**Product: sprue picker robot for injection moulding machines**

**Who and why**
- Moulders whose sprues must be pulled from the open mould and dropped beside the machine.
- Sold through dealers, who fit it and stock spares. Drives and sensors must be catalogue parts.
- 300 a year. List price about €9,000, works cost at most €4,200.

**What it does**
- Level demoulding stroke of 400 mm, starting at most 190 mm in front of the platen's mould face.
- Pulls with 150 N at the start of that stroke.
- Vertical stroke of 550 mm; its height can be set over at least 200 mm.
- Swings the gripper 90° to the side.
- Payload 1 kg at full reach.
- Mould open for a pick: at most 4 s.
- One million picks a year, in three shifts.
- The setter adjusts both ends of the demoulding stroke by hand, without tools.

**Where it fits**
- On the fixed platen's top: four M16 threads on 280 x 70 mm, in the manner of EUROMAP 18.
- The mould face lies 69 mm in front of the pattern's centre. The mounting face is 500 mm wide and reaches 65 mm behind the centre.
- Behind it a guard frame stands 70 mm high.
- Nothing may reach more than 180 mm behind the pattern's centre.
- For mould changes it parks within 100 mm of the mould face.
- Mass with everything that mounts it: at most 65 kg.

**Supply and safety**
- From the machine: air at 6 bar, 24 V at 1 A, a serial bus and two safety channels.
- A potential-free "mould area free" signal to EUROMAP 67.
- If air or power fails, the gripper must not drop into the mould.

The designer's answer:

**What the limits ask for**

The head must travel 400 mm level, go back further to park, and leave almost nothing behind the platen. The hardest load is the 150 N pull at the start of the stroke. The next is the swing with the vertical axis out: 1 kg at 1.12 m gives 11 N m, and the module's own weight about 12 N m, so 23 N m.

The supply settles the drives. Lifting the slider's 61 N (an estimate) at 0.5 m/s takes 30 W, and the machine gives 24 W. Three servo axes at roughly €600 each would also eat €1,800 of the €4,200. All axes therefore run on air between stops.

**A level stroke with no tail**

| Layout | At the brief's limits | Verdict |
|---|---|---|
| Sliding beam | 518 mm of travel with parking, so its tail stands over 500 mm behind the guide | limit is 180 |
| Two-stage telescope | 259 mm a stage plus about 100 overlap: 360 mm folded | 180 + 69 + 100 mm, less 160 for the head: 190 of room |
| Plain parallelogram arm, 575 mm | head drops 381 mm over the stroke | not level |
| Scott Russell linkage | a vertical slider moves the head level | chosen |

The arm's foot rides on the vertical slider. A guide link of half the arm's length holds the arm's middle, so the head stays 740 mm above the base plate. Two parallel links keep it upright.

With 400 mm of slider stroke, the arm's length sets both leverage and starting point. A 500 mm arm would pull with only 113 N at the start, and a 550 mm arm with 149 N, 1 N too few. A 600 mm arm would start 204 mm from the mould face. At 575 mm the stroke starts at 186 mm, with the arm at 14.9°.

**Pulling the sprue**

The head gets (slider force − 61 N) x tan 14.9°. A bore 32 cylinder gives 434 N after friction, and so 99 N. Bore 40 gives 679 N and 164 N. I take bore 40, magnetically coupled and rodless, because a rod would need its own length again. The coupling holds 920 N against 754 N at most.

The slider runs on a size 15 rail. Rail, cylinder and top bracket share one milled spine, so the welded tower needn't be straight. The magnet carrier floats 0.6 mm, so that cylinder and rail don't bind.

**Parking near dead centre**

The arm parks at 1.2°, where the slider could move the head with only 13 N. A bore 16 start cylinder pushes the head out to 4°, where X draws it on with 43 N.

**Stops that a hand can set**

Each X stop clamps to a slotted rail with one lever. A steel finger on the slider strikes its shock absorber, with an estimated 38 J against 60 J, and 1.55 kN. Two linings at a friction of 0.3, pressed with 4.4 kN, hold 2.6 kN. The finger is struck 144 mm beside the rail: 223 N m over carriages 62 mm apart is 3.6 kN sideways on each. The blow also stands 103 mm in front of the rail, which adds at most 2.6 kN square to it. Both loads have still to be checked against the ratings of the carriages and their M4 screws.

**The arm**

With the head blocked at 72.3°, 2.17 kN x cos 72.3° x 288 mm bends the arm with 190 N m. A folded channel of 3 mm steel, 120 mm wide, carries this and needs no tooling: at the middle bores its cheeks alone would see 55 MPa, against a yield of 235. Its bends end in round reliefs of 2.5 to 8 mm radius. The main bearings stand 2 mm from its cheeks, which keeps the pins' overhang short.

**Swinging and reaching down**

Two bore 40 cylinders drive racks on both sides of a 54 mm pinion: (754 + 633) N x 27 mm = 37 N m, or 33 after friction, against 23. A crossed roller ring carries the module. The 90° take 42.4 mm of the cylinders' 50 mm stroke.

The vertical axis is an ISO 15552 cylinder, bore 32, stroke 550. Its barrel slides in a clamp to set the height. A 20 mm tube beside the rod keeps the gripper from turning, and carries its air and switch lead.

**Materials and processes at 300 a year**

| Pieces | Material | Process | What it asks of the shape |
|---|---|---|---|
| Tower, base plate | S235 | laser, fold, weld | open corners |
| Arm | S235, 3 mm | laser, fold, ream in line | reliefs at the bends |
| Covers, left wing, doors | 5052-H32 | laser, fold | one thickness a piece |
| Adapter, spine, slider, links, head, clamp | 6061-T6 | milling | rounded pockets, few set-ups |
| Stop finger | S355, 12 mm | laser, mill the foot | flat outline |
| Pinion, racks | 42CrMo4 | turn, cut teeth, induction harden | teeth open at the ends |
| Rack sleeves | phosphor bronze | turn, mill the window | plain bore |
| Pivot pins | 303 | turning | one shoulder |
| Arm strips; sliding rails; stop linings | acetal; 304; phenolic laminate | cut from sheet | flat |

The mass limit decides the adapter's metal: 8 kg in aluminium, 23 in steel, which would bring the picker to about 73 kg.

**Air, leads and signals**

Filter, two dump valves in series, set-up regulator and valve terminal stand on the tower's left wall beside the I/O board. Three conduits lead to the head, the module and the gripper. The safety channels cross the board to the dump valves, past its logic. Two reed contacts, "raised" and "swung out", reach the machine in the same way.

**Holding without air**

A spring-applied lock holds the raised ram. Check valves hold swing and ram elsewhere. A counterbalance valve keeps 0.45 bar under the X piston: 57 N of the 61, and friction does the rest.

**Assembly and service**

The mechanism is built on its spine at the bench, lowered into the tower by an M8 eye and fixed with ten M6 screws through the rear wall. Finger, stops, Y module, valves and covers follow. Two doors reach the filter, flow controls and bleed buttons.

**Check against the brief**

- Level stroke 400 mm: met. Start at most 190 mm out: met, 186.
- Pull 150 N at the start: not yet shown. By calculation 618 N x tan 14.9° = 164 N at the head; it rises as the arm swings out. It is to be measured, since friction and the slider's weight are estimates that could use up the 14 N to spare; a shortfall calls for a stronger X cylinder. By friction the jaws hold only about 40 N, an estimate, so for a hard pull they must close behind the runner. The buyer must say whether all sprues allow this; if not, a stronger gripper is needed.
- Vertical stroke 550 mm: met. Height setting 200 mm: met, 245. Swing 90°: met.
- Payload 1 kg: met, 33 N m against 23. In set-up at 3.5 bar only 19 N m remain, so it may swing only with the ram up.
- Mould open 4 s: to be tested. The moves alone take 2.5 s at rated speed.
- One million picks a year: missed if every pick needs the full pull, since the ram's rod thread would tire; with light sprues, to be tested.
- X stops without tools: met, one hand lever on each.
- Mounting pattern and face: met, 280 x 70 mm, with a foot 450 mm wide that reaches 57 mm behind the centre. Guard frame: met, with the base plate's underside at 80 mm.
- Room behind 180 mm: met by the solid parts, 156; the conduits' loops in park are to be tested. Park within 100 mm: met, 81.
- Mass 65 kg: open. The drawn pieces come to about 58 by estimate, without conduits, tubes, leads and platen screws; to be weighed with them.
- 24 V, 1 A: met, 15 W. Air at 6 bar: met.
- Serial bus, safety channels and mould-area signal: provided, to be tested with the machine.
- No drop without air or power: met for the raised ram; check-valve leakage with it lowered or swung out is to be tested.
- Catalogue drives and sensors: all are bought types, but their order numbers must still be named, also for the dealers' spares.
- Works cost: not costed; quotes and assembly hours must be added up against the €4,200 before release. Air drives, folded sheet and bought cylinders serve it.

Weak spots: the lowered ram is the limit in a hard pull. At 150 N I estimate that it springs 30 mm, with about 370 MPa in its rod. Whether the rod bears that even now and then depends on its yield strength, which the cylinder's maker must state; its M10 thread would tire if every cycle pulled so hard. Setting the gripper nearer the guide tube would help. Before release a stiffer guide must take the bending off both rod and thread at every pick, for a break would drop the gripper into the mould; the swing must still carry the heavier ram. The arm's lip reliefs see an estimated 187 MPa in the same pull, against a yield of 235. For a million pulls a year the fatigue strength of their laser-cut edges counts; it must be worked out, and the radii enlarged if it falls short. The new guide and these reliefs then need an endurance test at the full pull. The guide's section, its bushes and a rod joint that passes on no bending have still to be worked out, and the swing's torque checked against them: the model has only the 20 mm tube as the ram's guide.

design.py (build123d, millimetres) builds the pieces and their assembly, and ends with product, the parts list, where each made piece names the folder of its shop programs. Its other words: bodies: what moves as one, the first standing still; joins: how the copies of a body hold; joints: a tree, each at 0 in the pose drawn; after: joints that move first; holds_by: the pair that keeps a setting, or hand, or load; stops: copies that meet at the end of a range; loops: pins that close a linkage; couples: gears, screws, belts and cables; followers: pushed along until they touch; cables: drawn only; order: each copy with the way it comes from, and how far; show: about six seconds of the product at work; stands: false if it is held, hung or bolted down; mounted: what a wall, door or bench holds; along: threaded on before the wire is fixed; edge: stands at a table's edge; part_of: the larger machine; yearly: how many are made in a year; spec: the ratings, loads, sizes and flows of such a product; aside: pushed off its place meanwhile; drives: what moves each axis; tools: tool points with their payload; tolerances: datums, sizes and fits that matter, by piece. Part 1 of 4:

FILE: design.py
"""Pneumatic swivel-arm sprue picker: a vertical stroke in the tower becomes a level demoulding stroke."""

import functools
from collections import Counter, namedtuple
from itertools import combinations
from math import acos, atan2, cos, degrees, hypot, pi, radians, sin, tan

from build123d import *


# ---- Linkage. x runs along the mould opening from the pivot line; heights are above the base plate.
ARM = 575
PIVOT_H = 740
LINK_AT = (-63, 89)  # the parallelogram's short side
SLIDER_STROKE, X_STROKE = 400, 400
PARK = 1.2
POSE = 45
A_RANGE, Y_STROKE, JAW_SWING = 90, 550, 15
Y_LINE = 101  # head pivot to the Y cylinder's axis
Y_DROP = 391  # A axis to the Y cylinder's front face, as set in the clamp
Y_SETTING = (-35, 210)  # how far the module can be lowered and raised from there


def rise(angle):
    return ARM * (1 - cos(radians(angle)))


def rise_at(x):
    """The slider's rise with the head so far out."""
    return ARM - (ARM**2 - x**2) ** 0.5


SLIDER_LOW = PIVOT_H - ARM
FULL = degrees(acos(1 - SLIDER_STROKE / ARM))
HEAD_X = ARM * sin(radians(POSE))
X_ZERO = ARM * sin(radians(FULL)) - X_STROKE

# ---- Foot: M16 on 350 x 70 and 280 x 70, after EUROMAP 18
ADAPTER_H, ADAPTER_POCKET, BASE_T = 80, 56, 8
BASE_Z = ADAPTER_H + BASE_T
FOOT_FRONT, FOOT_REAR, FOOT_Y, FOOT_KNEE = 61, -60, 225, -40
BASE_REAR, BASE_NECK = -142, (-110, 125)
BOLT_X = (32, -38)
BOLTS = [(x, y) for x in BOLT_X for y in (-175, 175)]
PLATEN_HOLES = [(x, y) for x in BOLT_X for y in (-140, 140)]
FOOT_DOWELS = [(10, -96), (10, 96)]

# ---- Cut edges of large sheet, as brushing breaks them
EDGE, SCALE_EDGE = 0.3, 0.2
LAND = 1  # a slanted edge first leaves its bend square for so far

# ---- Tower
WALL, WALL_R = 3, 4
FRONT, REAR, SIDE = 58, -135, 112
FRONT_H, KNEE, REAR_H = 688, (-56, 785), 812
SKIRT, FOOT_H, FOOT_END = 72, 50, 10
OPENING, V_TOP, V_TIP = 71, 205, (18, 108)
WING_ANGLE, WING_L, WING_ROOT = 30, 116, 112.5
WING_Y = WING_ROOT + (WALL + WALL_R) * tan(radians(WING_ANGLE / 2))
WING_SCREWS = [(103, 90), (103, 668)]
WING_TABS = [(-18, 100), (-18, 660)]
RAIL_Y, RAIL_W, RAIL_T = 78, 19, 4
RAIL_SCREWS = [243 + 134 * k for k in range(4)]
RIBS, RIB_T, RIB_DEEP = (274, 464, 654, 790), 8, 16

# ---- Covers
SKIN, SKIN_R = 2, 3
COVER_Y, COVER_KNEE, COVER_REAR, COVER_ANGLE = 215, -84, -154, 52
ROOF_RISE, ROOF_BEND = 31, 73
STANDOFF_Y, STANDOFF_H, STANDOFF_SEAT = 92, (100, 440, 770), 8
DOOR_H, DOOR_OPENING, DOOR_SIZE, DOOR_SCREWS = (215, 540), (70, 160), (96, 204), [(0, -93), (0, 93)]

# ---- X stops, in the wing's plane
SLOT_S, SLOT_W, STOP_RAIL_T = 62, 8.5, 4
WINDOW_W, WINDOW_H = 32, (100, 655)
STOP_FACE, STOP_PIN, STOP_DEPTH, POINTER_LIFT, POINTER_NOTCH = 26, 17, -47.3, 1.6, 2
STOP_TOP, STOP_STEP, STOP_TIP, STOP_SWITCHES, LINING_T = 25, -6, -63, [(-19, -36.3), (19, -36.3)], 1
FINGER_X, FINGER_T, FINGER_HALF = -14, 12, 8
PARK_GAP = 1  # at the foot of its slot the lower stop only brakes the finger, and the park buffer alone places the head
UPPER_STOP = SLIDER_LOW + SLIDER_STROKE + FINGER_HALF + STOP_FACE
LOWER_STOP = SLIDER_LOW + rise(PARK) - PARK_GAP - FINGER_HALF - STOP_FACE
SLOT_ENDS = (LOWER_STOP - STOP_PIN, UPPER_STOP + STOP_PIN + 1)
Shock = namedtuple("Shock", "m pitch length stroke rod")
X_SHOCK, A_SHOCK, PARK_SHOCK = Shock(20, 1.5, 95, 25, 6), Shock(14, 1.5, 70, 12, 4), Shock(12, 1, 70, 10, 4)
STOP_NUT = (24, 6)  # across flats and high

# ---- Spine, rail and X cylinder
SPINE_X, SPINE_Y, SPINE_H, BRACKET_TOP, BRACKET_UNDER = -116, 25, 799, 24, -20
SPINE_SCREWS = [(y, h) for h in (70, *[rib - 14 for rib in RIBS]) for y in (-17, 17)]
BRACKET_SCREWS, BRACKET_DOWELS = [(y, z) for z in (-10, 14) for y in (-16, 16)], [(-18, 2), (18, 2)]
FOOT_SCREWS, FOOT_DOWEL, FOOT_EYE = [(-16, 25), (16, 25)], (0, 25), 32.6
GUIDE_RAIL_X, GUIDE_RAIL_H, GUIDE_RAIL_L = -117, 163, 530
GUIDE_RAIL_HOLES = [25 + 60 * k for k in range(9)]
CARRIAGES, CARRIAGE_GRID = (32, 94), [(y, z) for y in (-13, 13) for z in (-13, 13)]
DRIVE_X, DRIVE_LOW, DRIVE_HIGH = -58, 35, 595
DRIVE_TUBE, DRIVE_D, DRIVE_CAP, DRIVE_M, DRIVE_PITCH, DRIVE_NOSE = 41.6, 46, 26, 32, 2, 16
DRIVE_FLAT, DRIVE_PORT, PORT_D, PORT_PITCH, PORT_DEEP = 21.5, DRIVE_LOW + 11, 13.2, 1.337, 8  # G1/4
X_ELBOW_REACH, X_FITTING_H, FITTING_WAY, POST_HALF, POST_SLOT = 17, 17, 18, 22, 40
CARRIER_HALF, CARRIER_L, CARRIER_THREAD = 35, 92, 12
MAGNET_Z, MAGNET_GRID = -52, [(y, z) for y in (-20, 20) for z in (-30, 30)]
TONGUE, TONGUE_ROOT = 11, -23
BUFFER_Y, BUFFER_Z, LUG_X, LUG_TOP = 13, 45, (-49, -29), 57
START_STROKE, START_PORT = 30, -59
FLOAT = 0.6  # the magnet carrier's play on its shoulder screws, so that rail and cylinder don't bind

# ---- Slider, about its main pivot
CHEEK_IN, CHEEK_OUT, CHEEK_REAR, CHEEK_LOW = 35, 47, -83, -111
CARRIER_FACE, CARRIER_SHOULDER = DRIVE_X + CARRIER_HALF, 16
BLOCK_REAR, BLOCK_FRONT, BLOCK_TOP, PLATE_T = CARRIER_FACE + FLOAT, -3, -11, 10
RELIEF_Y, RELIEF_FRONT, RELIEF_TOP = CARRIER_HALF + 1.5, CARRIER_FACE + 1, 2  # the carrier's room in the cheeks
CHEEK_SCREWS, FINGER_SEATS = (-44, -73, -101), (104, 84, 84)
CHEEK_DOWELS, PLATE_SCREWS = [(-16, -58), (FINGER_X, -87)], (14, 43, 74)
CHEEK_MID = (CHEEK_IN + CHEEK_OUT) / 2

# ---- Arm and links, z along them
ARM_Y, ARM_FRONT, ARM_LIP, WEB_SPAN, LIP_SPAN = 60, 51, -21, (6, ARM - 80), (31, ARM - 40)
WEB_RELIEF, ROOT_RELIEF, LIP_RELIEF = 8, 5, 2.5  # radii where the bends end and hand their side load to the cheeks
PIN_CIRCLE = [(16.5 * cos(radians(a)), 16.5 * sin(radians(a))) for a in (0, 120, 240)]
PIN_DISC, PIN_BORE = 3, 8
BEARING_Y, BEARING_W, BEARING_BOSS = 46, 9, 42  # the main bearings stand next to the arm's cheeks: flush in the head, and in bosses on the slider
PIN_SEAT, JOURNAL = 19.98, 14.98  # only the bearings' outer rings are pressed, so that they keep their clearance
SLIT_PITCH, SLIT_TIPS = 54, (124, ARM - 186)
STRIP_T, STRIP_X, STRIP_SCREWS = 8, 41, (165, 315, ARM - 85)
STRIP_SINK = 2.66  # leaves the screws' heads 1 under the sliding face
LINK_Y, LINK_T, LINK_FLOOR = 48, 12, 5
LINK_SEAT = 4  # a link screw's head clamps inner ring and spacer, and its shoulder stays 1 off the aluminium
GUIDE_HALF, GUIDE_HUB, GUIDE_FLOOR, GUIDE_FORK, GUIDE_ROOT = 24, 45, 8, TONGUE + 1, -30
MID_END, MID_PILOT, TOP_END = GUIDE_HUB - BEARING_W, (15.05, 5), GUIDE_HALF + 0.05

# ---- Head, about its pivot
HEAD_FRONT, HEAD_REAR, HEAD_TOP, HEAD_LOW, FORK_END = 62, -28, 62, -63, 20
HEAD_Y, HEAD_FORK, FLANGE_Y, FLANGE_Z, HEAD_PLATE_T = 55, 30, 64, 38, 8
EAR_SCREWS = [(-2, 46), (-17, 54)]
EAR_FLOOR, EAR_DOWEL = 21, (-11, 26.5)  # behind the arm's cheek
PARK_FACE = ARM * sin(radians(PARK)) + HEAD_REAR
MODULE, TEETH, BACKLASH, PINION_SPAN = 1.5, 36, 0.1, (25, 46)
PITCH, PINION_R = pi * MODULE, MODULE * TEETH / 2
RACK_X, RACK_Y, RACK_D, RACK_PLAY, RACK_L = 35, 36.5, 25, 0.08, 15 * PITCH
RACK_TRAVEL, RACK_TOP = PINION_R * radians(A_RANGE), 12 * PITCH
SLEEVE_D, SLEEVE_WINDOW, RACK_ROOM, SWING_SPIGOT = 28, (7, 19), 26, 3
SLEEVE_LOW, SLEEVE_TOP = -48, HEAD_TOP - SWING_SPIGOT - 0.3
SWING_H, SWING_PORTS = 94, (18, 80)
SWING_GRID = [(x, y) for x in (-20, 20) for y in (-20, 20)]
RING_X, RING_T, RING_SEAT, PINION_ROOM, PINION_FLOOR = 57, 15, 95.04, 60, PINION_SPAN[0] - 1.5
CLAMP_BACK = RING_X + RING_T + 1
RING_HOLES = [(41.5 * cos(radians(22.5 + 45 * k)), 41.5 * sin(radians(22.5 + 45 * k))) for k in range(8)]
HUB_HOLES, HUB_DOWEL = [(11, 0), (0, 11), (-11, 0), (0, -11)], (8, 8)
HEAD_TUBE_WAY = (-6, HEAD_TOP + SWING_PORTS[0] + 1)
HEAD_PLATE_SCREWS = [(x, y) for x in (16, 56) for y in (-49, 49)]
HEAD_GLAND, HEAD_BRACKET_Y, HEAD_BRACKET_SCREWS = (-13, 110), 22, [(-10, -8), (-10, 6)]

# ---- Y module, about the cylinder's front face. ISO 15552, bore 32: 47 square, M6 on 32.5, spigot 30
Y_HALF, Y_CAP, Y_L = 23.5, 28, 94 + Y_STROKE
Y_GRID = [(x, y) for x in (-16.25, 16.25) for y in (-16.25, 16.25)]
Y_GROOVE_X, Y_SLOT, RULE_X = -12.5, 5.5, (-4.5, 12)
CLAMP_Y, CLAMP_Z, CLAMP_SPLIT, CLAMP_FRONT = 36, 50, 115, 130.5
CLAMP_SCREWS = [(y, z) for y in (-29.5, 29.5) for z in (-29, 29)]
CLAMP_COVER_SCREWS = [(0, -27.5), (0, 27.5)]
TUBE_D, TUBE_WALL, TUBE_SEAT, GUIDE_SEAT = 20, 3, 20.1, 30.2
TUBE_Y, TUBE_TOP, GUIDE_LOW, GUIDE_TOP, GREASE_Z = -53, 668, -27, 83, 30
YOKE_TOP, YOKE_LOW, YOKE_END, HOLDER_LOW = -33, -54, -68, -81
GRIP_X, HOLDER_STEP, HOLDER_SCREWS, GRIP_SCREWS = 3, -75, [(-8, -21), (8, -21)], (-15.5, 15.5)
HOSE_Y, HOSE_H, HOSE_GLAND = 31, 66, (-51, 41)
JAW_PIVOT, JAW_L, CAM_HIGH, CAM_LOW = -66, 35, 16, 9
SWITCH_L, SWITCH_DEPTH, CLEAR_SLOT = 22, 4, -11
LOCK_Z, LOCK_STROKE = Y_L - Y_CAP / 2, 3
SPLITTER_AT, SPLITTER_ENDS = (-2, 19, 23.5), (-24, 14)

# ---- Valves and board on the -y wall (x, height)
GLAND_Y, BIG_GLAND_X, SMALL_GLAND_X, SHELVES = -135, -72, -108, (112, 708)
SHELF_SCREWS = [(-120, -28), (-60, -28)]
FILTER_AT, DUMP_AT, REGULATOR_AT, TERMINAL_AT = (-30, 205), [(0, 290), (0, 370)], (0, 455), (-38, 570)
FILTER_EARS, VALVE_EARS = [(-26, 16), (26, -16)], [(-20, 0), (20, 0)]
TERMINAL_EARS = [(x, y) for x in (-50, 50) for y in (-35, 35)]
PORT_Z, STATIONS, OUTLET_Z, TUBE_WAY = 22, (-36, -18, 0, 18, 36), (20, 33), (-74, 649)
BOARD_AT, BOARD_SIZE, BOARD_T, BOARD_LIFT = (-78, 405), (90, 120), 1.6, 9
BOARD_HOLES = [(x, y) for x in (-40, 40) for y in (-55, 55)]
SENSORS = ("X park", "X out", "Y up", "Y down", "A down", "A out", "Sprue")
PLUGS = {"Machine": (-4, -54), "Terminal": (15, 54), "Pressure": (-17, 52), "Dump 1": (39, -36), "Dump 2": (39, -19), "Y clear": (39, 3), "A clear": (39, 15), "Selector": (39, 32),
         **{name: (-39, 12.5 * k - 37.5) for k, name in enumerate(SENSORS)}}

# ---- ISO metric coarse threads: pitch, clearance hole, counterbore
THREAD = {3: (0.5, 3.4, 6.5), 4: (0.7, 4.5, 8), 5: (0.8, 5.5, 9.5), 6: (1, 6.6, 11), 8: (1.25, 9, 15), 16: (2, 17.5, 26)}
CLINCH = {4: (5.4, 7.9), 5: (6.4, 8.7)}  # hole and collar of a press nut
PRESS, SLIP = 0.02, 0.03  # seats of bought pins and outer rings are reamed or bored so much under (N7) or over (E7)
PX, NX, PY, NY, PZ, NZ = (1, 0, 0), (-1, 0, 0), (0, 1, 0), (0, -1, 0), (0, 0, 1), (0, 0, -1)
CUT, BELOW, ABOVE = Mode.SUBTRACT, (Align.CENTER, Align.CENTER, Align.MAX), (Align.CENTER, Align.CENTER, Align.MIN)

WING_OUT = Vector(cos(radians(WING_ANGLE)), sin(radians(WING_ANGLE)), 0)
WING_ALONG = Vector(-WING_OUT.Y, WING_OUT.X, 0)
WING = Plane((FRONT, WING_Y, 0), WING_ALONG, WING_OUT)
LEFT_WING = Plane((FRONT, -WING_Y, 0), (WING_ALONG.X, -WING_ALONG.Y, 0), (-WING_OUT.X, WING_OUT.Y, 0))
DOOR_OUT = Vector(-sin(radians(COVER_ANGLE)), -cos(radians(COVER_ANGLE)), 0)
DOOR = Plane(((COVER_KNEE + COVER_REAR) / 2, (COVER_KNEE - COVER_REAR) / 2 * tan(radians(COVER_ANGLE)) - COVER_Y, 0), (-DOOR_OUT.Y, DOOR_OUT.X, 0), DOOR_OUT)


# ======== Features


def side(y):
    """A sketch in x and z at that y; it extrudes toward -y."""
    return Plane.XZ.offset(-y)


def front(x):
    """A sketch in y and z at that x; it extrudes toward +x."""
    return Plane.YZ.offset(x)


def level(z):
    return Plane.XY.offset(z)


def facing(point, way):
    return Location(Plane(point, z_dir=way))


def profile(*corners, mode=Mode.ADD):
    """A polygon in the current sketch; a third number rounds that corner."""
    face = Face(Wire.make_polygon([corner[:2] for corner in corners]))
    for x, y, radius in (corner for corner in corners if len(corner) == 3):
        face = face.fillet_2d(radius, [face.vertices().sort_by_distance((x, y, 0))[0]])
    add(face, mode=mode)


def oblong(x0, x1, y0, y1, radius=0, mode=Mode.ADD):
    profile(*[(x, y, radius)[:3 if radius else 2] for x, y in ((x0, y0), (x1, y0), (x1, y1), (x0, y1))], mode=mode)


def circles(points, d, mode=CUT):
    with Locations(*points):
        Circle(d / 2, mode=mode)


def slot(a, b, width, mode=CUT):
    with Locations(((a[0] + b[0]) / 2, (a[1] + b[1]) / 2)):
        SlotCenterToCenter(hypot(b[0] - a[0], b[1] - a[1]), width, rotation=degrees(atan2(b[1] - a[1], b[0] - a[0])), mode=mode)


def tangent(point, centre, radius, hand):
    """Where a line from the point touches the circle."""
    dx, dy = point[0] - centre[0], point[1] - centre[1]
    angle = atan2(dy, dx) + hand * acos(radius / hypot(dx, dy))
    return centre[0] + radius * cos(angle), centre[1] + radius * sin(angle)


def block(x0, x1, y0, y1, z0, z1, mode=Mode.ADD):
    with Locations((x0, y0, z0)):
        Box(x1 - x0, y1 - y0, z1 - z0, align=Align.MIN, mode=mode)


def turned(*corners):
    """Revolves (radius, z) about the z axis."""
    with BuildSketch(Plane.XZ) as section:
        profile(*corners)
    revolve(section.sketch, Axis.Z)


def hexagon(flats, z0, z1, mode=Mode.ADD):
    with BuildSketch(level(z0)) as section:
        RegularPolygon(flats / 2, 6, major_radius=False)
    extrude(section.sketch, z1 - z0, mode=mode)


def boss(points, way, d, height):
    with Locations(*[facing(point, way) for point in points]):
        Cylinder(d / 2, height, align=ABOVE)


def hole(points, way, d, depth, lead=0):
    """Holes into a face that looks along way; lead is the chamfer at the mouth."""
    with Locations(*[facing(point, way) for point in points]):
        Cylinder(d / 2, depth, align=BELOW, mode=CUT)
        if lead:
            Cone(d / 2, d / 2 + lead, lead, align=BELOW, mode=CUT)


def tapped(points, way, m, depth, pitch=None):
    """A blind thread, drilled three pitches deeper."""
    pitch = pitch or THREAD[m][0]
    hole(points, way, m, depth)
    hole(points, way, m - pitch, depth + 3 * pitch)


def counterbored(points, way, m, through, depth):
    hole(points, way, THREAD[m][1], through)
    hole(points, way, THREAD[m][2], depth)


def setback(angle, t, r):
    return (t + r) * tan(radians(angle / 2))


def fold(plane, a, b, angle, t, r):
    """Bends sheet that lies on the plane along a to b; the flange goes on to the left. Gives the flange's plane, x along the bend."""
    a, b, up = plane.from_local_coords(a), plane.from_local_coords(b), plane.z_dir
    centre, way = a + up * (t + r if angle > 0 else -r), (b - a) * (1 if angle > 0 else -1)
    add(Solid.revolve(Face(Wire.make_polygon([a, b, b + up * t, a + up * t])), abs(angle), Axis(centre, way)))
    swing = Axis((0, 0, 0), way)
    return Plane(centre + (a - centre).rotate(swing, abs(angle)), b - a, up.rotate(swing, abs(angle)))


def break_edges(sheet, t, edge):
    """Chamfers the cut edges of sheet so thick on both sides; an edge of 0 leaves it as cut.
    Round holes stay sharp, and so do the corners and narrow seams between two flanges, where no brush reaches."""
    if not edge:
        return
    flats = [f for f in sheet.faces().filter_by(GeomType.PLANE) if 2 * f.area > t * sum(e.length for e in f.edges())]
    bends = [f for f in sheet.faces().filter_by(GeomType.CYLINDER) if any(e.length > 2 * t for e in f.edges().filter_by(GeomType.LINE))]
    rim = [e for e, faces in Counter(e for f in flats + bends for e in f.edges()).items() if faces == 1 and not e.is_closed]
    corners = [v for a, b in combinations(bends, 2) for v in a.vertices() if v in b.vertices()]
    seams = [e for f in sheet.faces().filter_by(GeomType.PLANE) if corners and sheet.part.is_inside(f.center() + f.normal_at() * t) for e in f.edges()]
    chamfer([e for e in rim if e not in seams and all(e.distance_to(v) > 3 * t for v in corners)], edge)


def mirrored(part):
    with BuildPart() as other:
        add(part)
        mirror(about=Plane.XZ, mode=Mode.REPLACE)
    return other.part


def shifted(at, points):
    return [(at[0] + x, at[1] + y) for x, y in points]


# ======== Tower

SHELF_HOLES = [p for h in SHELVES for p in shifted((0, h), SHELF_SCREWS)]
VALVE_HOLES = [*shifted(FILTER_AT, FILTER_EARS), *[p for at in (*DUMP_AT, REGULATOR_AT) for p in shifted(at, VALVE_EARS)], *shifted(TERMINAL_AT, TERMINAL_EARS)]
SPINE_DOWELS = [*shifted((0, PIVOT_H), BRACKET_DOWELS), FOOT_DOWEL]
STANDOFFS = [(y, h) for y in (-STANDOFF_Y, STANDOFF_Y) for h in STANDOFF_H]


def make_adapter():
    with BuildPart() as adapter:
        with BuildSketch():
            profile((FOOT_FRONT, -FOOT_Y, 0.5), (FOOT_FRONT, FOOT_Y, 0.5), (FOOT_KNEE, FOOT_Y), (FOOT_REAR, 196), (FOOT_REAR, -196), (FOOT_KNEE, -FOOT_Y))
        extrude(amount=ADAPTER_H)
        with BuildSketch():
            oblong(FOOT_REAR + 14, FOOT_FRONT - 14, -115, 115, 14)
        extrude(amount=ADAPTER_POCKET, mode=CUT)
        tapped([(x, y, ADAPTER_H) for x, y in BOLTS], PZ, 16, 30)
        counterbored([(x, y, ADAPTER_H) for x, y in PLATEN_HOLES], PZ, 16, ADAPTER_H, 40)
        hole([(x, y, ADAPTER_H) for x, y in FOOT_DOWELS], PZ, 10 - PRESS, 14, 0.5)
    return adapter.part


def make_base_plate(edge=EDGE):
    with BuildPart() as plate:
        with BuildSketch():
            half = [(FOOT_FRONT, FOOT_Y, 2), (FOOT_KNEE, FOOT_Y, 10), (*BASE_NECK, 10), (BASE_REAR, BASE_NECK[1], 5)]
            profile(*half, *[(x, -y, r) for x, y, r in reversed(half)])
            circles(BOLTS + PLATEN_HOLES, THREAD[16][1])
            oblong(-30, 30, -80, 80, 12, CUT)
            circles(FOOT_DOWELS[:1], 10.2)
            slot(*shifted(FOOT_DOWELS[1], [(0, -1), (0, 1)]), 10.2)
        extrude(amount=-BASE_T)
        break_edges(plate, BASE_T, edge)
    return plate.part


def wall_top():
    """The side walls' top edge, from the front bend to the rear."""
    fore, aft = FRONT - WALL - WALL_R, REAR + WALL + WALL_R
    return [(fore, FRONT_H), (fore - LAND, FRONT_H), (*KNEE, 30), (aft + LAND, REAR_H), (aft, REAR_H)]


def make_tower_front(edge=EDGE):
    """Front with its opening, the -y wall and the slotted wing."""
    flat, face, root = SIDE - WALL - WALL_R, front(FRONT - WALL), FRONT - WALL - WALL_R
    with BuildPart() as tower:
        with BuildSketch(face):
            profile((-flat, 0), (flat, 0), (flat, FOOT_H), (95, FOOT_H, 3), (95, SKIRT, 3), (WING_ROOT, SKIRT), (WING_ROOT, FRONT_H), (OPENING, FRONT_H, 4), (OPENING, V_TOP, 5),
                    (*V_TIP, 5), (-V_TIP[0], V_TIP[1], 5), (-OPENING, V_TOP, 5), (-OPENING, FRONT_H, 4), (-flat, FRONT_H))
            circles([(y, h) for y in (-RAIL_Y, RAIL_Y) for h in RAIL_SCREWS], CLINCH[4][0])
            circles([(85, 53), (85, 65), (-88, 62)], 3.5)
            oblong(-10, 10, -3, 3, 1.5, CUT)
        extrude(amount=WALL)
        fold(face, (-flat, 0), (-flat, FRONT_H), -90, WALL, WALL_R)
        with BuildSketch(side(WALL - SIDE)):
            profile((root, 0), *wall_top(), (REAR, REAR_H), (REAR, 0))
            circles(WING_TABS + SHELF_HOLES, CLINCH[5][0])
            circles(VALVE_HOLES, CLINCH[4][0])
            circles([TUBE_WAY], 22)
            circles(shifted(BOARD_AT, BOARD_HOLES), 4.2)
        extrude(amount=WALL)
        fold(face, (flat, FOOT_H), (flat, 0), -90, WALL, WALL_R)
        with BuildSketch(side(SIDE)):
            oblong(FOOT_END, root, 0, FOOT_H)
        extrude(amount=WALL)
        fold(face, (WING_ROOT, FRONT_H), (WING_ROOT, SKIRT), -WING_ANGLE, WALL, WALL_R)
        with BuildSketch(WING.offset(-WALL)):
            start = setback(WING_ANGLE, WALL, WALL_R)
            profile((start, SKIRT), (WING_L, SKIRT, 6), (WING_L, FRONT_H, 6), (start, FRONT_H))
            oblong(SLOT_S - WINDOW_W / 2, SLOT_S + WINDOW_W / 2, *WINDOW_H, 2, CUT)
            circles(WING_SCREWS, THREAD[5][1])
        extrude(amount=WALL)
        break_edges(tower, WALL, edge)
    return tower.part


def make_tower_back(edge=EDGE):
    """Rear wall and the +y wall, whose window lets the stop finger through."""
    flat = SIDE - WALL - WALL_R
    with BuildPart() as back:
        with BuildSketch(front(REAR)):
            oblong(WALL - SIDE, flat, 0, REAR_H)
            circles(SPINE_SCREWS, THREAD[6][1])
            circles(STANDOFFS, STANDOFF_SEAT + 0.2)
            slot((-24, PIVOT_H + 2), (24, PIVOT_H + 2), 18)
            circles(shifted((0, PIVOT_H), BRACKET_SCREWS) + FOOT_SCREWS, 12)  # a key reaches the screws sunk in the spine
            for y in (-62, 62):
                for h in (130, 380):
                    oblong(y - 20, y + 20, h, h + 210, 12, CUT)
        extrude(amount=WALL)
        fold(front(REAR), (flat, REAR_H), (flat, 0), 90, WALL, WALL_R)
        with BuildSketch(side(SIDE)):
            profile((REAR + WALL + WALL_R, 0), (FOOT_END, 0), (FOOT_END, SKIRT, 3), (FRONT - WALL, SKIRT), (FRONT - WALL, FRONT_H), *wall_top())
            oblong(FINGER_X - 22, FINGER_X + 22, 105, 600, 15, CUT)
        extrude(amount=WALL)
        break_edges(back, WALL, edge)
    return back.part


def make_wall_rib():
    """Welded on edge across the rear wall, it leads the spine's twist into both side walls."""
    flat = SIDE - WALL - WALL_R
    with BuildPart() as rib:
        block(-RIB_DEEP, 0, -flat, flat, -RIB_T / 2, RIB_T / 2)
    return rib.part


def make_cover_standoff():
    """Welded to the rear wall; the covers are screwed down on its end."""
    high, r = REAR - COVER_REAR - SKIN, STANDOFF_SEAT / 2
    with BuildPart() as post:
        turned((0, -WALL), (r - 0.4, -WALL), (r, 0.4 - WALL), (r, 0), (7, 0), (7, high), (0, high))
        tapped([(0, 0, high)], PZ, 5, 9)
    return post.part


def make_stop_rail(edge=EDGE):
    with BuildPart() as rail:
        with BuildSketch(level(-WALL)):
            oblong(-27, 27, WINDOW_H[0] - 12, WINDOW_H[1] + 10, 3)
            slot(*[(0, h) for h in SLOT_ENDS], SLOT_W)
        extrude(amount=-STOP_RAIL_T)
        break_edges(rail, STOP_RAIL_T, edge)
    return rail.part


def x_ticks():
    """Park, then every 50 mm of the head's stroke; each stop reads its own side."""
    rises = [rise(PARK) - PARK_GAP, *[rise_at(X_ZERO + x) for x in range(0, X_STROKE + 1, 50)]]
    return [((x0, h), (x0 + 11, h)) for r in rises for x0, h in ((18.5, UPPER_STOP - SLIDER_STROKE + r), (-29.5, LOWER_STOP - rises[0] + r))]


def engrave(ticks, z):
    with BuildSketch(level(z)) as marks:
        for (x0, y), (x1, _) in ticks:
            oblong(x0, x1, y - 0.1, y + 0.1)
    extrude(marks.sketch, -0.3, mode=CUT)


def make_x_scale(edge=SCALE_EDGE):
    with BuildPart() as scale_plate:
        with BuildSketch():
            oblong(-31.5, 31.5, WINDOW_H[0] - 13, WINDOW_H[1] + 13, 6)
            oblong(-WINDOW_W / 2 - 0.5, WINDOW_W / 2 + 0.5, *WINDOW_H, 1, CUT)
        extrude(amount=1)
        break_edges(scale_plate, 1, edge)
        engrave(x_ticks(), 1)
    return scale_plate.part


def make_left_wing(edge=EDGE):
    start = setback(90 + WING_ANGLE, WALL, WALL_R) - (WING_Y - SIDE) / WING_OUT.X
    top, root = FRONT_H - 5, FRONT + (WING_Y - SIDE) * tan(radians(WING_ANGLE)) - setback(90 + WING_ANGLE, WALL, WALL_R)
    with BuildPart() as wing:
        with BuildSketch(LEFT_WING):
            profile((start, SKIRT), (WING_L, SKIRT, 6), (WING_L, FRONT_H, 6), (start + 4, FRONT_H), (start + LAND, top), (start, top))
            circles(WING_SCREWS, THREAD[5][1])
        extrude(amount=WALL)
        fold(LEFT_WING, (start, SKIRT), (start, top), 90 + WING_ANGLE, WALL, WALL_R)
        with BuildSketch(side(-SIDE)):
            (x, low), (_, high) = WING_TABS
            profile((root, SKIRT), (root, top), (x - 12, top, 5), (x - 12, high - 18, 5), (28, high - 18, 5), (28, low + 18, 5), (x - 12, low + 18, 5), (x - 12, SKIRT, 5))
            circles(WING_TABS, THREAD[5][1])
        extrude(amount=WALL)
        break_edges(wing, WALL, edge)
    return wing.part


@functools.cache
def make_right_cover(edge=EDGE):
    """Side, rear chamfer and sloping roof, with the conduits' cut-out."""
    wall, lip = side(COVER_Y), WING.offset(-WALL)
    lip_s = (COVER_Y - lip.origin.Y) / WING_ALONG.Y
    corner = lip.from_local_coords((lip_s, 0)).X
    x0, x1 = corner - setback(90 - WING_ANGLE, SKIN, SKIN_R), COVER_KNEE + setback(COVER_ANGLE, SKIN, SKIN_R)
    eave = lambda x: FRONT_H + (corner - x) * tan(radians(ROOF_RISE)) - setback(ROOF_BEND, SKIN, SKIN_R) / cos(radians(ROOF_RISE))
    rear_y = COVER_Y - (COVER_KNEE - COVER_REAR) * tan(radians(COVER_ANGLE))
    with BuildPart() as cover:
        with BuildSketch(wall):
            profile((x0, SKIRT), (x0, eave(x0)), (x1, eave(x1)), (x1, SKIRT))
        extrude(amount=SKIN)
        roof = fold(wall, (x1, eave(x1)), (x0, eave(x0)), ROOF_BEND, SKIN, SKIN_R)
        height = lambda x, y: roof.origin.Z - ((x - roof.origin.X) * roof.z_dir.X + (y - roof.origin.Y) * roof.z_dir.Y) / roof.z_dir.Z
        plan = lambda x, y, *r: (*tuple(roof.to_local_coords(Vector(x, y, height(x, y))))[:2], *r)
        behind_wing = lambda y: (corner - 0.6 + (COVER_Y - y) * tan(radians(WING_ANGLE)), y)
        inner = SIDE + 1.5
        with BuildSketch(roof):
            profile((0, 0), (hypot(x0 - x1, eave(x0) - eave(x1)), 0), plan(*behind_wing(COVER_Y - 7)), plan(*behind_wing(inner)), plan(-52, inner, 2), plan(-54, 152, 14),
                    plan(-113, 152, 14), plan(-142, inner, 2), plan(COVER_REAR, inner), plan(COVER_REAR, rear_y), plan(COVER_KNEE - 5 / tan(radians(COVER_ANGLE)), COVER_Y - 5))
        extrude(amount=SKIN)
        fold(wall, (x0, eave(x0)), (x0, SKIRT), 90 - WING_ANGLE, SKIN, SKIN_R)
        with BuildSketch(lip.offset(-SKIN)):
            oblong(91, lip_s - setback(90 - WING_ANGLE, SKIN, SKIN_R), SKIRT, eave(x0))
            circles(WING_SCREWS, CLINCH[5][0])
        extrude(amount=SKIN)
        slant = fold(wall, (x1, SKIRT), (x1, eave(x1)), COVER_ANGLE, SKIN, SKIN_R)
        span = (COVER_KNEE - COVER_REAR) / cos(radians(COVER_ANGLE)) - setback(COVER_ANGLE, SKIN, SKIN_R) - setback(90 - COVER_ANGLE, SKIN, SKIN_R)
        under = lambda s: height(*tuple(slant.from_local_coords((0, s)))[:2]) - SKIRT - 3.4
        high = under(span - LAND)
        with BuildSketch(slant):
            profile((0, 0), (eave(x1) - SKIRT, 0), (under(4), 4), (high, span - LAND), (high, span), (0, span))
        extrude(amount=SKIN)
        fold(slant, (0, span), (high, span), 90 - COVER_ANGLE, SKIN, SKIN_R)
        with BuildSketch(front(COVER_REAR)):
            oblong(STANDOFF_Y - 12, rear_y - setback(90 - COVER_ANGLE, SKIN, SKIN_R), SKIRT, high + SKIRT)
            circles([(STANDOFF_Y, h) for h in STANDOFF_H], THREAD[6][1])
        extrude(amount=SKIN)
        break_edges(cover, SKIN, edge)
    return cover.part


def make_left_cover(edge=EDGE):
    """The right one's mirror image. Its lower opening reaches filter and gauge, its upper one the flow controls and bleed buttons."""
    with BuildPart() as cover:
        add(mirrored(make_right_cover(edge=0)))
        with BuildSketch(DOOR):
            with Locations(*[(0, h) for h in DOOR_H]):
                RectangleRounded(*DOOR_OPENING, 10)
            circles([p for h in DOOR_H for p in shifted((0, h), DOOR_SCREWS)], CLINCH[5][0], Mode.ADD)
        extrude(amount=-SKIN, mode=CUT)
        break_edges(cover, SKIN, edge)
    return cover.part


def make_service_door():
    with BuildPart() as door:
        with BuildSketch():
            RectangleRounded(*DOOR_SIZE, 8)
            circles(DOOR_SCREWS, THREAD[5][1])
        extrude(amount=SKIN)
    return door.part


def make_rear_cover(edge=EDGE):
    face, top = front(COVER_REAR - SKIN), REAR_H + SKIN + 1
    with BuildPart() as cover:
        with BuildSketch(face):
            profile((-SIDE, SKIRT, 4), (SIDE, SKIRT, 4), (SIDE, top - SKIN - SKIN_R), (-SIDE, top - SKIN - SKIN_R))
            circles(STANDOFFS, THREAD[6][1])
        extrude(amount=SKIN)
        lid = fold(face, (-SIDE, top - SKIN - SKIN_R), (SIDE, top - SKIN - SKIN_R), 90, SKIN, SKIN_R)
        with BuildSketch(lid):
            profile((0, 0), (2 * SIDE, 0), (2 * SIDE, 19, 2), (0, 19, 2))
        extrude(amount=SKIN)
        break_edges(cover, SKIN, edge)
    return cover.part


def make_sliding_rail(edge=EDGE):
    """Set against the arm's strip through its slots."""
    with BuildPart() as rail:
        with BuildSketch():
            oblong(-RAIL_W / 2, RAIL_W / 2, V_TOP, FRONT_H, 4)
            for h in RAIL_SCREWS:
                slot((-1, h), (1, h), THREAD[4][1])
        extrude(amount=RAIL_T)
        break_edges(rail, RAIL_T, edge)
    return rail.part


def make_gland_bracket():
    x0, x1, root = SMALL_GLAND_X - 20, BIG_GLAND_X + 20, -SIDE - SKIN - SKIN_R
    with BuildPart() as bracket:
        with BuildSketch(level(-SKIN)):
            profile((x0, root), (x0, GLAND_Y - 6, 3), (x0 + 12, GLAND_Y - 20, 3), (x1, GLAND_Y - 20, 4), (x1, root))
            circles([(BIG_GLAND_X, GLAND_Y)], 25.4)
            circles([(SMALL_GLAND_X, GLAND_Y)], 20.4)
        extrude(amount=SKIN)
        fold(level(-SKIN), (x0, root), (x1, root), -90, SKIN, SKIN_R)
        with BuildSketch(side(-SIDE)):
            profile((x0, -SKIN - SKIN_R), (x0, -38, 3), (x1, -38, 3), (x1, -SKIN - SKIN_R))
            circles(SHELF_SCREWS, THREAD[5][1])
        extrude(amount=SKIN)
    return bracket.part


def make_stop_block():
    """Behind the stop rail; the second switch hole serves the other stop, which hangs upside down."""
    face = -WALL - STOP_RAIL_T - LINING_T
    with BuildPart() as stop:
        with BuildSketch(side(STOP_TOP)):
            profile((-26, face), (26, face), (26, -42), (10, STOP_TIP), (-10, STOP_TIP), (-26, -42))
            circles([(0, STOP_DEPTH)], X_SHOCK.m)
            circles(STOP_SWITCHES, 8)
        extrude(amount=2 * STOP_TOP)
        block(-26, 26, -STOP_TOP, STOP_STEP, STOP_TIP, -23, CUT)
        tapped([(0, 0, face)], PZ, 8, 15)
        hole([(0, y, face) for y in (-STOP_PIN, STOP_PIN)], PZ, 8 - PRESS, 11, 0.4)
    return stop.part


def make_stop_lining():
    """One on each side of the stop rail; the clamp lever presses both."""
    with BuildPart() as lining:
        with BuildSketch():
            RectangleRounded(WINDOW_W - 1, 2 * STOP_TOP, 4)
            circles([(0, y) for y in (-STOP_PIN, 0, STOP_PIN)], SLOT_W)
        extrude(amount=LINING_T)
    return lining.part


def make_stop_pointer():
    """Its tongue runs in the wing's window and bears on the outer lining; one pin fits it closely, so that both linings take the blow."""
    with BuildPart() as pointer:
        with BuildSketch(level(POINTER_LIFT)):
            RectangleRounded(72, 54, 4)
            oblong(17.5, 32, -8, 8, 2.5, CUT)
        extrude(amount=5 - POINTER_LIFT)
        with BuildSketch(level(LINING_T - WALL)):
            RectangleRounded(WINDOW_W - 0.6, 54, 4)
        extrude(amount=WALL - LINING_T + POINTER_LIFT)
        with BuildSketch(level(POINTER_NOTCH)):
            with Locations((0, -27), (0, 27)):
                RectangleRounded(17, 32, 3.2)
        extrude(amount=5 - POINTER_NOTCH, mode=CUT)
        hole([(0, 0, 5), (0, -STOP_PIN, 5)], PZ, SLOT_W, 8)
        hole([(0, STOP_PIN, LINING_T - WALL)], NZ, 8 + SLIP, 8, 0.4)
    return pointer.part


# ======== X drive and linkage


def make_spine():
    """Carries rail, top bracket and cylinder in line, whatever the welded tower does."""
    back = REAR + WALL
    with BuildPart() as spine:
        block(back, SPINE_X, -SPINE_Y, SPINE_Y, 0, SPINE_H)
        block(GUIDE_RAIL_X, SPINE_X, -7.55, 7.55, 0, SPINE_H, CUT)
        hole([(GUIDE_RAIL_X, 0, GUIDE_RAIL_H + h) for h in GUIDE_RAIL_HOLES], PX, 4, GUIDE_RAIL_X - back)
        hole([(SPINE_X, y, h) for y, h in SPINE_SCREWS], PX, 6, SPINE_X - back)
        counterbored([(back, y, h) for y, h in shifted((0, PIVOT_H), BRACKET_SCREWS) + FOOT_SCREWS], NX, 6, SPINE_X - back, 7)
        hole([(back, y, h) for y, h in SPINE_DOWELS], NX, 6 - PRESS, SPINE_X - back, 0.4)
    return spine.part


def make_top_bracket():
    """Its tongue holds the guide link in the parked head's pivot line, its post the X cylinder, and its lug the park buffer and the start cylinder."""
    low, (back, face) = DRIVE_HIGH - PIVOT_H, LUG_X
    with BuildPart() as bracket:
        with BuildSketch(side(SPINE_Y)):
            profile((SPINE_X, BRACKET_TOP), (back, BRACKET_TOP, 8.5), (back, LUG_TOP, 2), (face, LUG_TOP, 2), (face, BRACKET_TOP, 8.5),
                    (8, BRACKET_TOP), (18, 14), (18, -12), (10, BRACKET_UNDER), (DRIVE_X + POST_HALF, BRACKET_UNDER, 8.5), (DRIVE_X + POST_HALF, low),
                    (DRIVE_X - POST_HALF, low), (DRIVE_X - POST_HALF, BRACKET_UNDER, 8.5), (SPINE_X, BRACKET_UNDER))
            slot((DRIVE_X, -10), (DRIVE_X, low + POST_SLOT), 22)
        extrude(amount=2 * SPINE_Y)
        for way in (1, -1):
            block(TONGUE_ROOT, 18, *sorted((way * TONGUE, way * SPINE_Y)), BRACKET_UNDER - 10, BRACKET_TOP + 10, CUT)
            hole([(0, way * TONGUE, 0)], (0, way, 0), 15, TONGUE, 0.5)
        hole([(0, 0, BRACKET_TOP)], PZ, 6, BRACKET_TOP)
        tapped([(SPINE_X, y, z) for y, z in BRACKET_SCREWS], NX, 6, 13)
        hole([(SPINE_X, y, z) for y, z in BRACKET_DOWELS], NX, 6 + SLIP, 10, 0.4)
        tapped([(DRIVE_X, 0, low)], NZ, DRIVE_M, DRIVE_NOSE + 3, DRIVE_PITCH)
        hole([(DRIVE_X, 0, low)], NZ, FITTING_WAY, POST_SLOT)  # the upper port's fitting reaches into the slot
        hole([(face, BUFFER_Y, BUFFER_Z)], PX, PARK_SHOCK.m, face - back)
        hole([(face, -BUFFER_Y, BUFFER_Z)], PX, 10, face - back)
        tapped([((back + face) / 2, 0, LUG_TOP)], PZ, 8, 16)  # takes a DIN 580 M8 eye, over the parked picker's centre of gravity
    return bracket.part


def make_cylinder_foot():
    """Steadies the cylinder's lower end and leaves it free lengthwise."""
    with BuildPart() as foot:
        with BuildSketch(level(16)):
            profile((SPINE_X, -SPINE_Y), (DRIVE_X + POST_HALF, -SPINE_Y, 10), (DRIVE_X + POST_HALF, SPINE_Y, 10), (SPINE_X, SPINE_Y))
        extrude(amount=18)
        hole([(DRIVE_X, 0, 34)], PZ, FOOT_EYE, 18, 0.8)
        tapped([(SPINE_X, y, h) for y, h in FOOT_SCREWS], NX, 6, 13)
        hole([(SPINE_X, *FOOT_DOWEL)], NX, 6 + SLIP, 10, 0.4)
    return foot.part


@functools.cache
def make_right_cheek():
    t, face = CHEEK_OUT - CHEEK_IN, BEARING_Y + BEARING_W
    with BuildPart() as cheek:
        with BuildSketch(side(CHEEK_OUT)):
            profile((12, CHEEK_LOW, 2), (12, -26, 8), (24, -12, 12), (24, 24, 23), (-45, 24, 8), (-45, 100), (-54, 109), (-74, 109), (CHEEK_REAR, 100), (CHEEK_REAR, 5),
                    (-43, -45), (-30, -45, 7), (-30, CHEEK_LOW, 2))
            circles([(0, -37), (0, -66), (LINK_AT[0], 28), (LINK_AT[0], 58)], 17)
            circles([(-43, 0)], 24)
            circles([(0, 0)], 27)
            circles([LINK_AT], 8)
            circles([(3, -86), (3, -101)] + [(FINGER_X, z) for z in CHEEK_SCREWS], THREAD[6][1])
        extrude(amount=t)
        with BuildSketch(side(RELIEF_Y)):
            profile((RELIEF_FRONT, CHEEK_LOW), (RELIEF_FRONT, RELIEF_TOP, 6.5), (CHEEK_REAR, RELIEF_TOP), (CHEEK_REAR, CHEEK_LOW))
        extrude(amount=RELIEF_Y - CHEEK_IN, mode=CUT)
        boss([(0, CHEEK_OUT, 0)], PY, BEARING_BOSS, face - CHEEK_OUT)
        hole([(0, face, 0)], PY, 32 - PRESS, BEARING_W, 0.5)
        hole([(x, CHEEK_IN, z) for x, z in CHEEK_DOWELS], NY, 5 + SLIP, t, 0.3)
        tapped([(CHEEK_REAR, CHEEK_MID, z) for z in PLATE_SCREWS], NX, 5, 11.5)
    return cheek.part


def make_left_cheek():
    return mirrored(make_right_cheek())


def make_slider_block():
    with BuildPart() as slider:
        block(BLOCK_REAR, BLOCK_FRONT, -CHEEK_IN, CHEEK_IN, CHEEK_LOW, BLOCK_TOP)
        counterbored([(BLOCK_FRONT, y, MAGNET_Z + z) for y, z in MAGNET_GRID], PX, 8, BLOCK_FRONT - BLOCK_REAR, BLOCK_FRONT - (CARRIER_FACE + CARRIER_SHOULDER - FLOAT))
        for way in (1, -1):
            tapped([(FINGER_X, way * CHEEK_IN, z) for z in CHEEK_SCREWS], (0, way, 0), 6, 12.5)
            hole([(x, way * CHEEK_IN, z) for x, z in CHEEK_DOWELS], (0, way, 0), 5 - PRESS, 9, 0.3)
    return slider.part


def make_slider_plate():
    with BuildPart() as plate:
        with BuildSketch(front(CHEEK_REAR)):
            profile((-CHEEK_OUT, 2, 3), (CHEEK_OUT, 2, 3), (CHEEK_OUT, 86, 3), (23, 116, 3), (-23, 116, 3), (-CHEEK_OUT, 86, 3))
            circles([(y, z) for y in (-CHEEK_MID, CHEEK_MID) for z in PLATE_SCREWS], THREAD[5][1])
        extrude(amount=-PLATE_T)
        counterbored([(CHEEK_REAR, y, at + z) for at in CARRIAGES for y, z in CARRIAGE_GRID], PX, 4, PLATE_T, 4.5)
    return plate.part


def make_stop_finger(stock=0):
    """Reaches round the arm and through the wall to the two stops; stock is left on its foot for milling."""
    foot, (far, near, _) = CHEEK_OUT - stock, FINGER_SEATS
    with BuildPart() as finger:
        with BuildSketch(front(FINGER_X - FINGER_T / 2)):
            profile((foot, -109), (near, -109, 2), (near, -66, 3), (far, -54, 2), (far, -37, 3), (126, -FINGER_HALF, 12), (175, -FINGER_HALF, 2), (175, FINGER_HALF, 2),
                    (88, FINGER_HALF, 10), (70, -10, 10), (70, -36, 10), (foot, -36))
        extrude(amount=FINGER_T)
        hole([(FINGER_X, foot, z) for z in CHEEK_SCREWS], NY, THREAD[6][1], far - foot)
        hole([(FINGER_X, foot, CHEEK_DOWELS[1][1])], NY, 5 + SLIP, 10 + stock, 0.3)
    return finger.part

def make_arm(edge=EDGE):
    """A folded channel with ladder windows in the web and chevron slits in the cheeks."""
    flat, web, root, (low, high) = ARM_Y - WALL - WALL_R, front(ARM_FRONT - WALL), ARM_FRONT - WALL - WALL_R, WEB_SPAN
    heel, (lip_low, lip_high) = (root - LAND - 3, low), LIP_SPAN
    with BuildPart() as arm:
        with BuildSketch(web):
            oblong(-flat, flat, low, high)
            for k in range(8):
                oblong(-36, 36, 56 + 44 * k, 88 + 44 * k, 5, CUT)
            oblong(-16, 16, 412, 430, 5, CUT)
            for y in (-RACK_Y, RACK_Y):  # the A stops pass here
                slot((y, ARM - 125), (y, high + 10), A_SHOCK.m + 3)
        extrude(amount=WALL)
        fold(web, (flat, high), (flat, low), -90, WALL, WALL_R)
        fold(web, (-flat, low), (-flat, high), -90, WALL, WALL_R)
        for plane, inward in ((side(ARM_Y), 1), (side(WALL - ARM_Y), -1)):
            with BuildSketch(plane):
                profile((root, low), (root, ARM + 9), (0, ARM + 9), (-32, ARM), (-32, ARM - 35, 3), (ARM_LIP, ARM - 35), (ARM_LIP, 0), tangent(heel, (0, 0), 30, -1), (*heel, ROOT_RELIEF))
                circles([(0, ARM)], 64, Mode.ADD)
                circles([(0, 0)], 60, Mode.ADD)
                for x, out, z, r in ((root, 1, high + WEB_RELIEF, WEB_RELIEF), (ARM_LIP, -1, lip_low - ROOT_RELIEF, ROOT_RELIEF), (ARM_LIP, -1, lip_high + LIP_RELIEF, LIP_RELIEF)):
                    slot((x - out * LAND, z), (x + out * r, z), 2 * r)
                for tip in (first + SLIT_PITCH * k for first in SLIT_TIPS for k in range(3)):
                    slot((0, tip), (21, tip - 26), 3.5)
                    slot((0, tip), (0, tip - 35), 3.5)
                    slot((27, tip - 68), (27, tip - 33), 3.5)
                    slot((27, tip - 68), (6, tip - 42), 3.5)
                circles([(0, 0), (0, ARM / 2), (0, ARM)], 20)
                circles(PIN_CIRCLE + shifted((0, ARM), PIN_CIRCLE) + [(STRIP_X, z) for z in STRIP_SCREWS], 3)
            extrude(amount=WALL)
            lip = fold(plane, (ARM_LIP, lip_low), (ARM_LIP, lip_high), 45 * inward, WALL, WALL_R)
            with BuildSketch(lip):
                oblong(0, lip_high - lip_low, 0, 10.5)
            extrude(amount=WALL)
        break_edges(arm, WALL, edge)
    return arm.part


@functools.cache
def make_right_strip():
    """Runs on to the tower's rail as the arm folds, and steadies it there."""
    with BuildPart() as strip:
        with BuildSketch(side(ARM_Y + STRIP_T)):
            profile((33, ARM + 9), (ARM_FRONT, ARM + 9), (ARM_FRONT, 380), (41, 380), (41, 355), (ARM_FRONT, 355), (ARM_FRONT, 98), (41, 98), (41, 82), (33, 78))
        extrude(amount=STRIP_T)
        hole([(STRIP_X, ARM_Y + STRIP_T, z) for z in STRIP_SCREWS], PY, THREAD[3][1], STRIP_T, STRIP_SINK)
    return strip.part


def make_left_strip():
    return mirrored(make_right_strip())


def pin_shank(shoulder, tip):
    """From the arm's outer face inward: the seat in the cheek, the shoulder, and the journal of a 6002."""
    seat, r = PIN_SEAT / 2, JOURNAL / 2
    return [(seat, 0), (seat, shoulder + 0.5), (seat - 0.5, shoulder), (r, shoulder), (r, tip + 0.6), (r - 0.6, tip)]


def make_pivot_pin():
    tip = BEARING_Y - ARM_Y
    with BuildPart() as pin:
        turned((PIN_BORE / 2, PIN_DISC), (22.5, PIN_DISC), (23, PIN_DISC - 0.5), (23, 0), *pin_shank(tip + BEARING_W, tip), (PIN_BORE / 2, tip))
        hole([(x, y, PIN_DISC) for x, y in PIN_CIRCLE], PZ, THREAD[3][1], PIN_DISC)
    return pin.part


def cap_face(r):
    """4 thick, countersunk for an M6."""
    return [(3.3, 0.5), (6.8, 4), (r - 0.5, 4), (r, 3.5), (r, 0)]


def make_mid_pin():
    """Goes in from outside, through cheek and bearing into the spacer."""
    tip = MID_END - 4 - ARM_Y
    with BuildPart() as pin:
        turned(*cap_face(12.5), *pin_shank(GUIDE_HUB - ARM_Y, tip), (3.3, tip))
    return pin.part


def make_mid_spacer():
    """The hub's bore keeps it within 0.25 of the axis until the two pins enter it."""
    end, (pilot, deep) = MID_END, MID_PILOT
    with BuildPart() as spacer:
        half = [(0, end), (10, end), (10, end - 2), (12.75, end - 2), (13.25, end - 2.5)]
        turned(*half, *[(r, -z) for r, z in reversed(half)])
        for way in (1, -1):
            hole([(0, 0, way * end)], (0, 0, way), pilot, deep, 0.3)
            tapped([(0, 0, way * (end - deep))], (0, 0, way), 6, 14)
    return spacer.part


def make_top_pin():
    """Head and cap hold the guide link; the pin slides in the tongue until the link runs free, and a set screw locks it there."""
    end, r = TOP_END, JOURNAL / 2
    with BuildPart() as pin:
        turned((0, -end - 3), (9.5, -end - 3), (10, -end - 2.5), (10, -end), (r, -end), (r, end - 0.8), (r - 0.8, end), (0, end))
        tapped([(0, 0, end)], PZ, 6, 14)
    return pin.part


def make_top_cap():
    with BuildPart() as cap:
        turned(*cap_face(10), (3.3, 0))
    return cap.part


def ring(bore, outside, length, edge=0):
    with BuildPart() as piece:
        a, b = bore / 2, outside / 2
        turned(*([(a + edge, 0), (b, 0), (b, length), (a + edge, length), (a, length - edge), (a, edge)] if edge else [(a, 0), (b, 0), (b, length), (a, length)]))
    return piece.part


def make_link_spacer():
    return ring(10.2, 15, LINK_Y + LINK_SEAT - CHEEK_OUT, 0.3)


def diamond(x0, x1, tip, r=3.2):
    profile((x0, tip, r), (x0, tip - 38, r), (x1, tip - 56, r), (x1, tip - 18, r))


def make_guide_link():
    """Takes the swung-out module's roll from the open arm: 23 N m on bearings 81 apart in its hub and 39 apart in its fork."""
    mid, half = -ARM / 2, 17
    with BuildPart() as link:
        with BuildSketch(side(GUIDE_HALF)) as outline:
            oblong(-half, half, mid, 0)
            circles([(0, 0), (0, mid)], 40, Mode.ADD)
            fillet(outline.vertices().filter_by(lambda v: abs(abs(v.X) - half) < 0.01), 10)
        extrude(amount=2 * GUIDE_HALF)
        boss([(0, -GUIDE_HUB, mid)], PY, 40, 2 * GUIDE_HUB)
        with BuildSketch(front(0)):
            oblong(-GUIDE_FORK, GUIDE_FORK, GUIDE_ROOT, -GUIDE_ROOT, 8.5)
        extrude(amount=20, both=True, mode=CUT)
        for way in (1, -1):
            with BuildSketch(side(way * GUIDE_HALF)):
                for k in range(4):
                    diamond(-10, 10, -36 - SLIT_PITCH * k, 4.2)
            extrude(amount=way * (GUIDE_HALF - GUIDE_FLOOR), mode=CUT)
            for y, z in ((GUIDE_HALF, 0), (GUIDE_HUB, mid)):
                hole([(0, way * y, z)], (0, way, 0), 32 - PRESS, BEARING_W, 0.5)
                hole([(0, way * y, z)], (0, way, 0), 27, y)
    return link.part


def make_parallel_link():
    """The same piece serves both sides, end for end."""
    end = [(10, 75, 8), (22, 61), (22, -9), (10, -22), (-11, -22), (-23, -9)]
    with BuildPart() as link:
        with BuildSketch(side(LINK_T)):
            profile(*end, *[(x, ARM - z, *r) for x, z, *r in reversed(end)])
            circles([(0, 0), (0, ARM)], 22)
        extrude(amount=LINK_T)
        with BuildSketch(side(LINK_T)):
            for tip in (first + SLIT_PITCH * k for first in (86, ARM - 182) for k in range(4)):
                diamond(-16, 3, tip)
        extrude(amount=LINK_T - LINK_FLOOR, mode=CUT)
        hole([(0, LINK_T, z) for z in (0, ARM)], PY, 26 - PRESS, LINK_T - LINK_SEAT, 0.8)
    return link.part


# ======== Head and swing

RACKS = [(RACK_X, RACK_Y), (RACK_X, -RACK_Y)]
SWING_SCREWS = [p for at in RACKS for p in shifted(at, SWING_GRID)]


def make_head_block():
    """A fork at the back, the pinion's room and the bores for both racks' sleeves in front; grease goes in from below."""
    with BuildPart() as head:
        with BuildSketch(side(FLANGE_Y)):
            profile((HEAD_FRONT, HEAD_TOP), (HEAD_FRONT, HEAD_LOW), (10, HEAD_LOW), (10, HEAD_REAR, 10.5), (HEAD_REAR, HEAD_REAR, 27), (HEAD_REAR, HEAD_TOP - 8), (HEAD_REAR + 8, HEAD_TOP))
        extrude(amount=2 * FLANGE_Y)
        block(HEAD_REAR, FORK_END, -HEAD_FORK, HEAD_FORK, HEAD_LOW, BRACKET_TOP + 12, CUT)
        fillet(head.edges().filter_by(Axis.X).filter_by(lambda e: abs(e.center().Z - BRACKET_TOP - 12) < 0.01), 8.5)
        for way in (1, -1):
            out = (0, way, 0)
            block(HEAD_REAR, HEAD_FRONT, *sorted((way * HEAD_Y, way * FLANGE_Y)), HEAD_LOW, FLANGE_Z, CUT)
            with BuildSketch(level(EAR_FLOOR)):
                slot((HEAD_REAR - 10, way * (CHEEK_MID - 0.1)), (5, way * (CHEEK_MID - 0.1)), CHEEK_OUT - CHEEK_IN + 0.2, Mode.ADD)
            extrude(amount=HEAD_TOP - EAR_FLOOR, mode=CUT)
            hole([(EAR_DOWEL[0], way * HEAD_Y, EAR_DOWEL[1])], out, 5 - PRESS, HEAD_Y - CHEEK_MID, 0.3)
            hole([(0, way * HEAD_Y, 0)], out, 32 - PRESS, HEAD_Y - BEARING_Y, 0.8)
            hole([(0, way * HEAD_Y, 0)], out, 27, HEAD_Y)
            counterbored([(x, way * FLANGE_Y, z) for x, z in EAR_SCREWS], out, 5, FLANGE_Y - CHEEK_MID, 7)
        hole([(HEAD_FRONT, 0, 0)], PX, RING_SEAT, HEAD_FRONT - RING_X, 0.5)
        hole([(HEAD_FRONT, 0, 0)], PX, PINION_ROOM, HEAD_FRONT - PINION_FLOOR)
        hole([(x, y, HEAD_TOP) for x, y in RACKS], PZ, SLEEVE_D, HEAD_TOP - SLEEVE_LOW, 0.8)
        hole([(x, y, HEAD_LOW) for x, y in RACKS], NZ, RACK_ROOM, -HEAD_LOW)
        hole([(RACK_X, 0, HEAD_LOW)], NZ, 6, -HEAD_LOW)
        tapped([(RING_X, y, z) for y, z in RING_HOLES if abs(z) > abs(y)], PX, 4, 9)
        hole([(RING_X, y, z) for y, z in RING_HOLES if abs(z) < abs(y)], PX, 4, 11)
        tapped([(x, y, HEAD_TOP) for x, y in SWING_SCREWS], PZ, 5, 13)
        tapped([(x, y, HEAD_TOP) for x, y in HEAD_BRACKET_SCREWS], PZ, 4, 9.5)
        tapped([(x, y, HEAD_LOW) for x, y in HEAD_PLATE_SCREWS], NZ, 5, 10)
    return head.part


def make_ear():
    """Seated on its slot's floor and dowelled, so that the head stays upright whatever the screws' friction."""
    foot, heel = (-4, HEAD_TOP - 1), (HEAD_REAR, FLANGE_Z + 6)
    with BuildPart() as ear:
        with BuildSketch(side(0)):
            profile((5, EAR_FLOOR), (5, HEAD_TOP - 1), (*foot, 8), tangent(foot, LINK_AT, 19, 1), tangent(heel, LINK_AT, 19, -1), (*heel, 7), (HEAD_REAR, EAR_FLOOR))
            circles([LINK_AT], 38, Mode.ADD)
            circles([LINK_AT], 8)
            circles(EAR_SCREWS, 5)
            circles([EAR_DOWEL], 5 + SLIP)
        extrude(amount=CHEEK_OUT - CHEEK_IN)
    return ear.part


def make_head_plate():
    """Shuts the racks' bores and holds the two A stops and the grease plug."""
    with BuildPart() as plate:
        with BuildSketch(level(HEAD_LOW)):
            oblong(10, HEAD_FRONT, -HEAD_Y, HEAD_Y, 3)
            circles(RACKS, A_SHOCK.m)
            circles([(RACK_X, 0)], 5)
            circles(HEAD_PLATE_SCREWS, THREAD[5][1])
        extrude(amount=-HEAD_PLATE_T)
    return plate.part


def make_head_bracket():
    x0, x1, root = HEAD_REAR, 3, HEAD_BRACKET_Y - WALL - SKIN_R
    with BuildPart() as bracket:
        with BuildSketch(level(HEAD_TOP)):
            profile((x0, root), (x0, -16, 3), (x1, -16, 3), (x1, root))
            circles(HEAD_BRACKET_SCREWS, THREAD[4][1])
        extrude(amount=WALL)
        fold(level(HEAD_TOP), (x0, root), (x1, root), 90, WALL, SKIN_R)
        with BuildSketch(side(HEAD_BRACKET_Y)):
            profile((x0, HEAD_TOP + WALL + SKIN_R), (x1, HEAD_TOP + WALL + SKIN_R), (x1, HEAD_GLAND[1] + 16, 12), (x0, HEAD_GLAND[1] + 16, 12))
            circles([HEAD_GLAND], 20.4)
            circles([HEAD_TUBE_WAY], 11)
        extrude(amount=WALL)
    return bracket.part
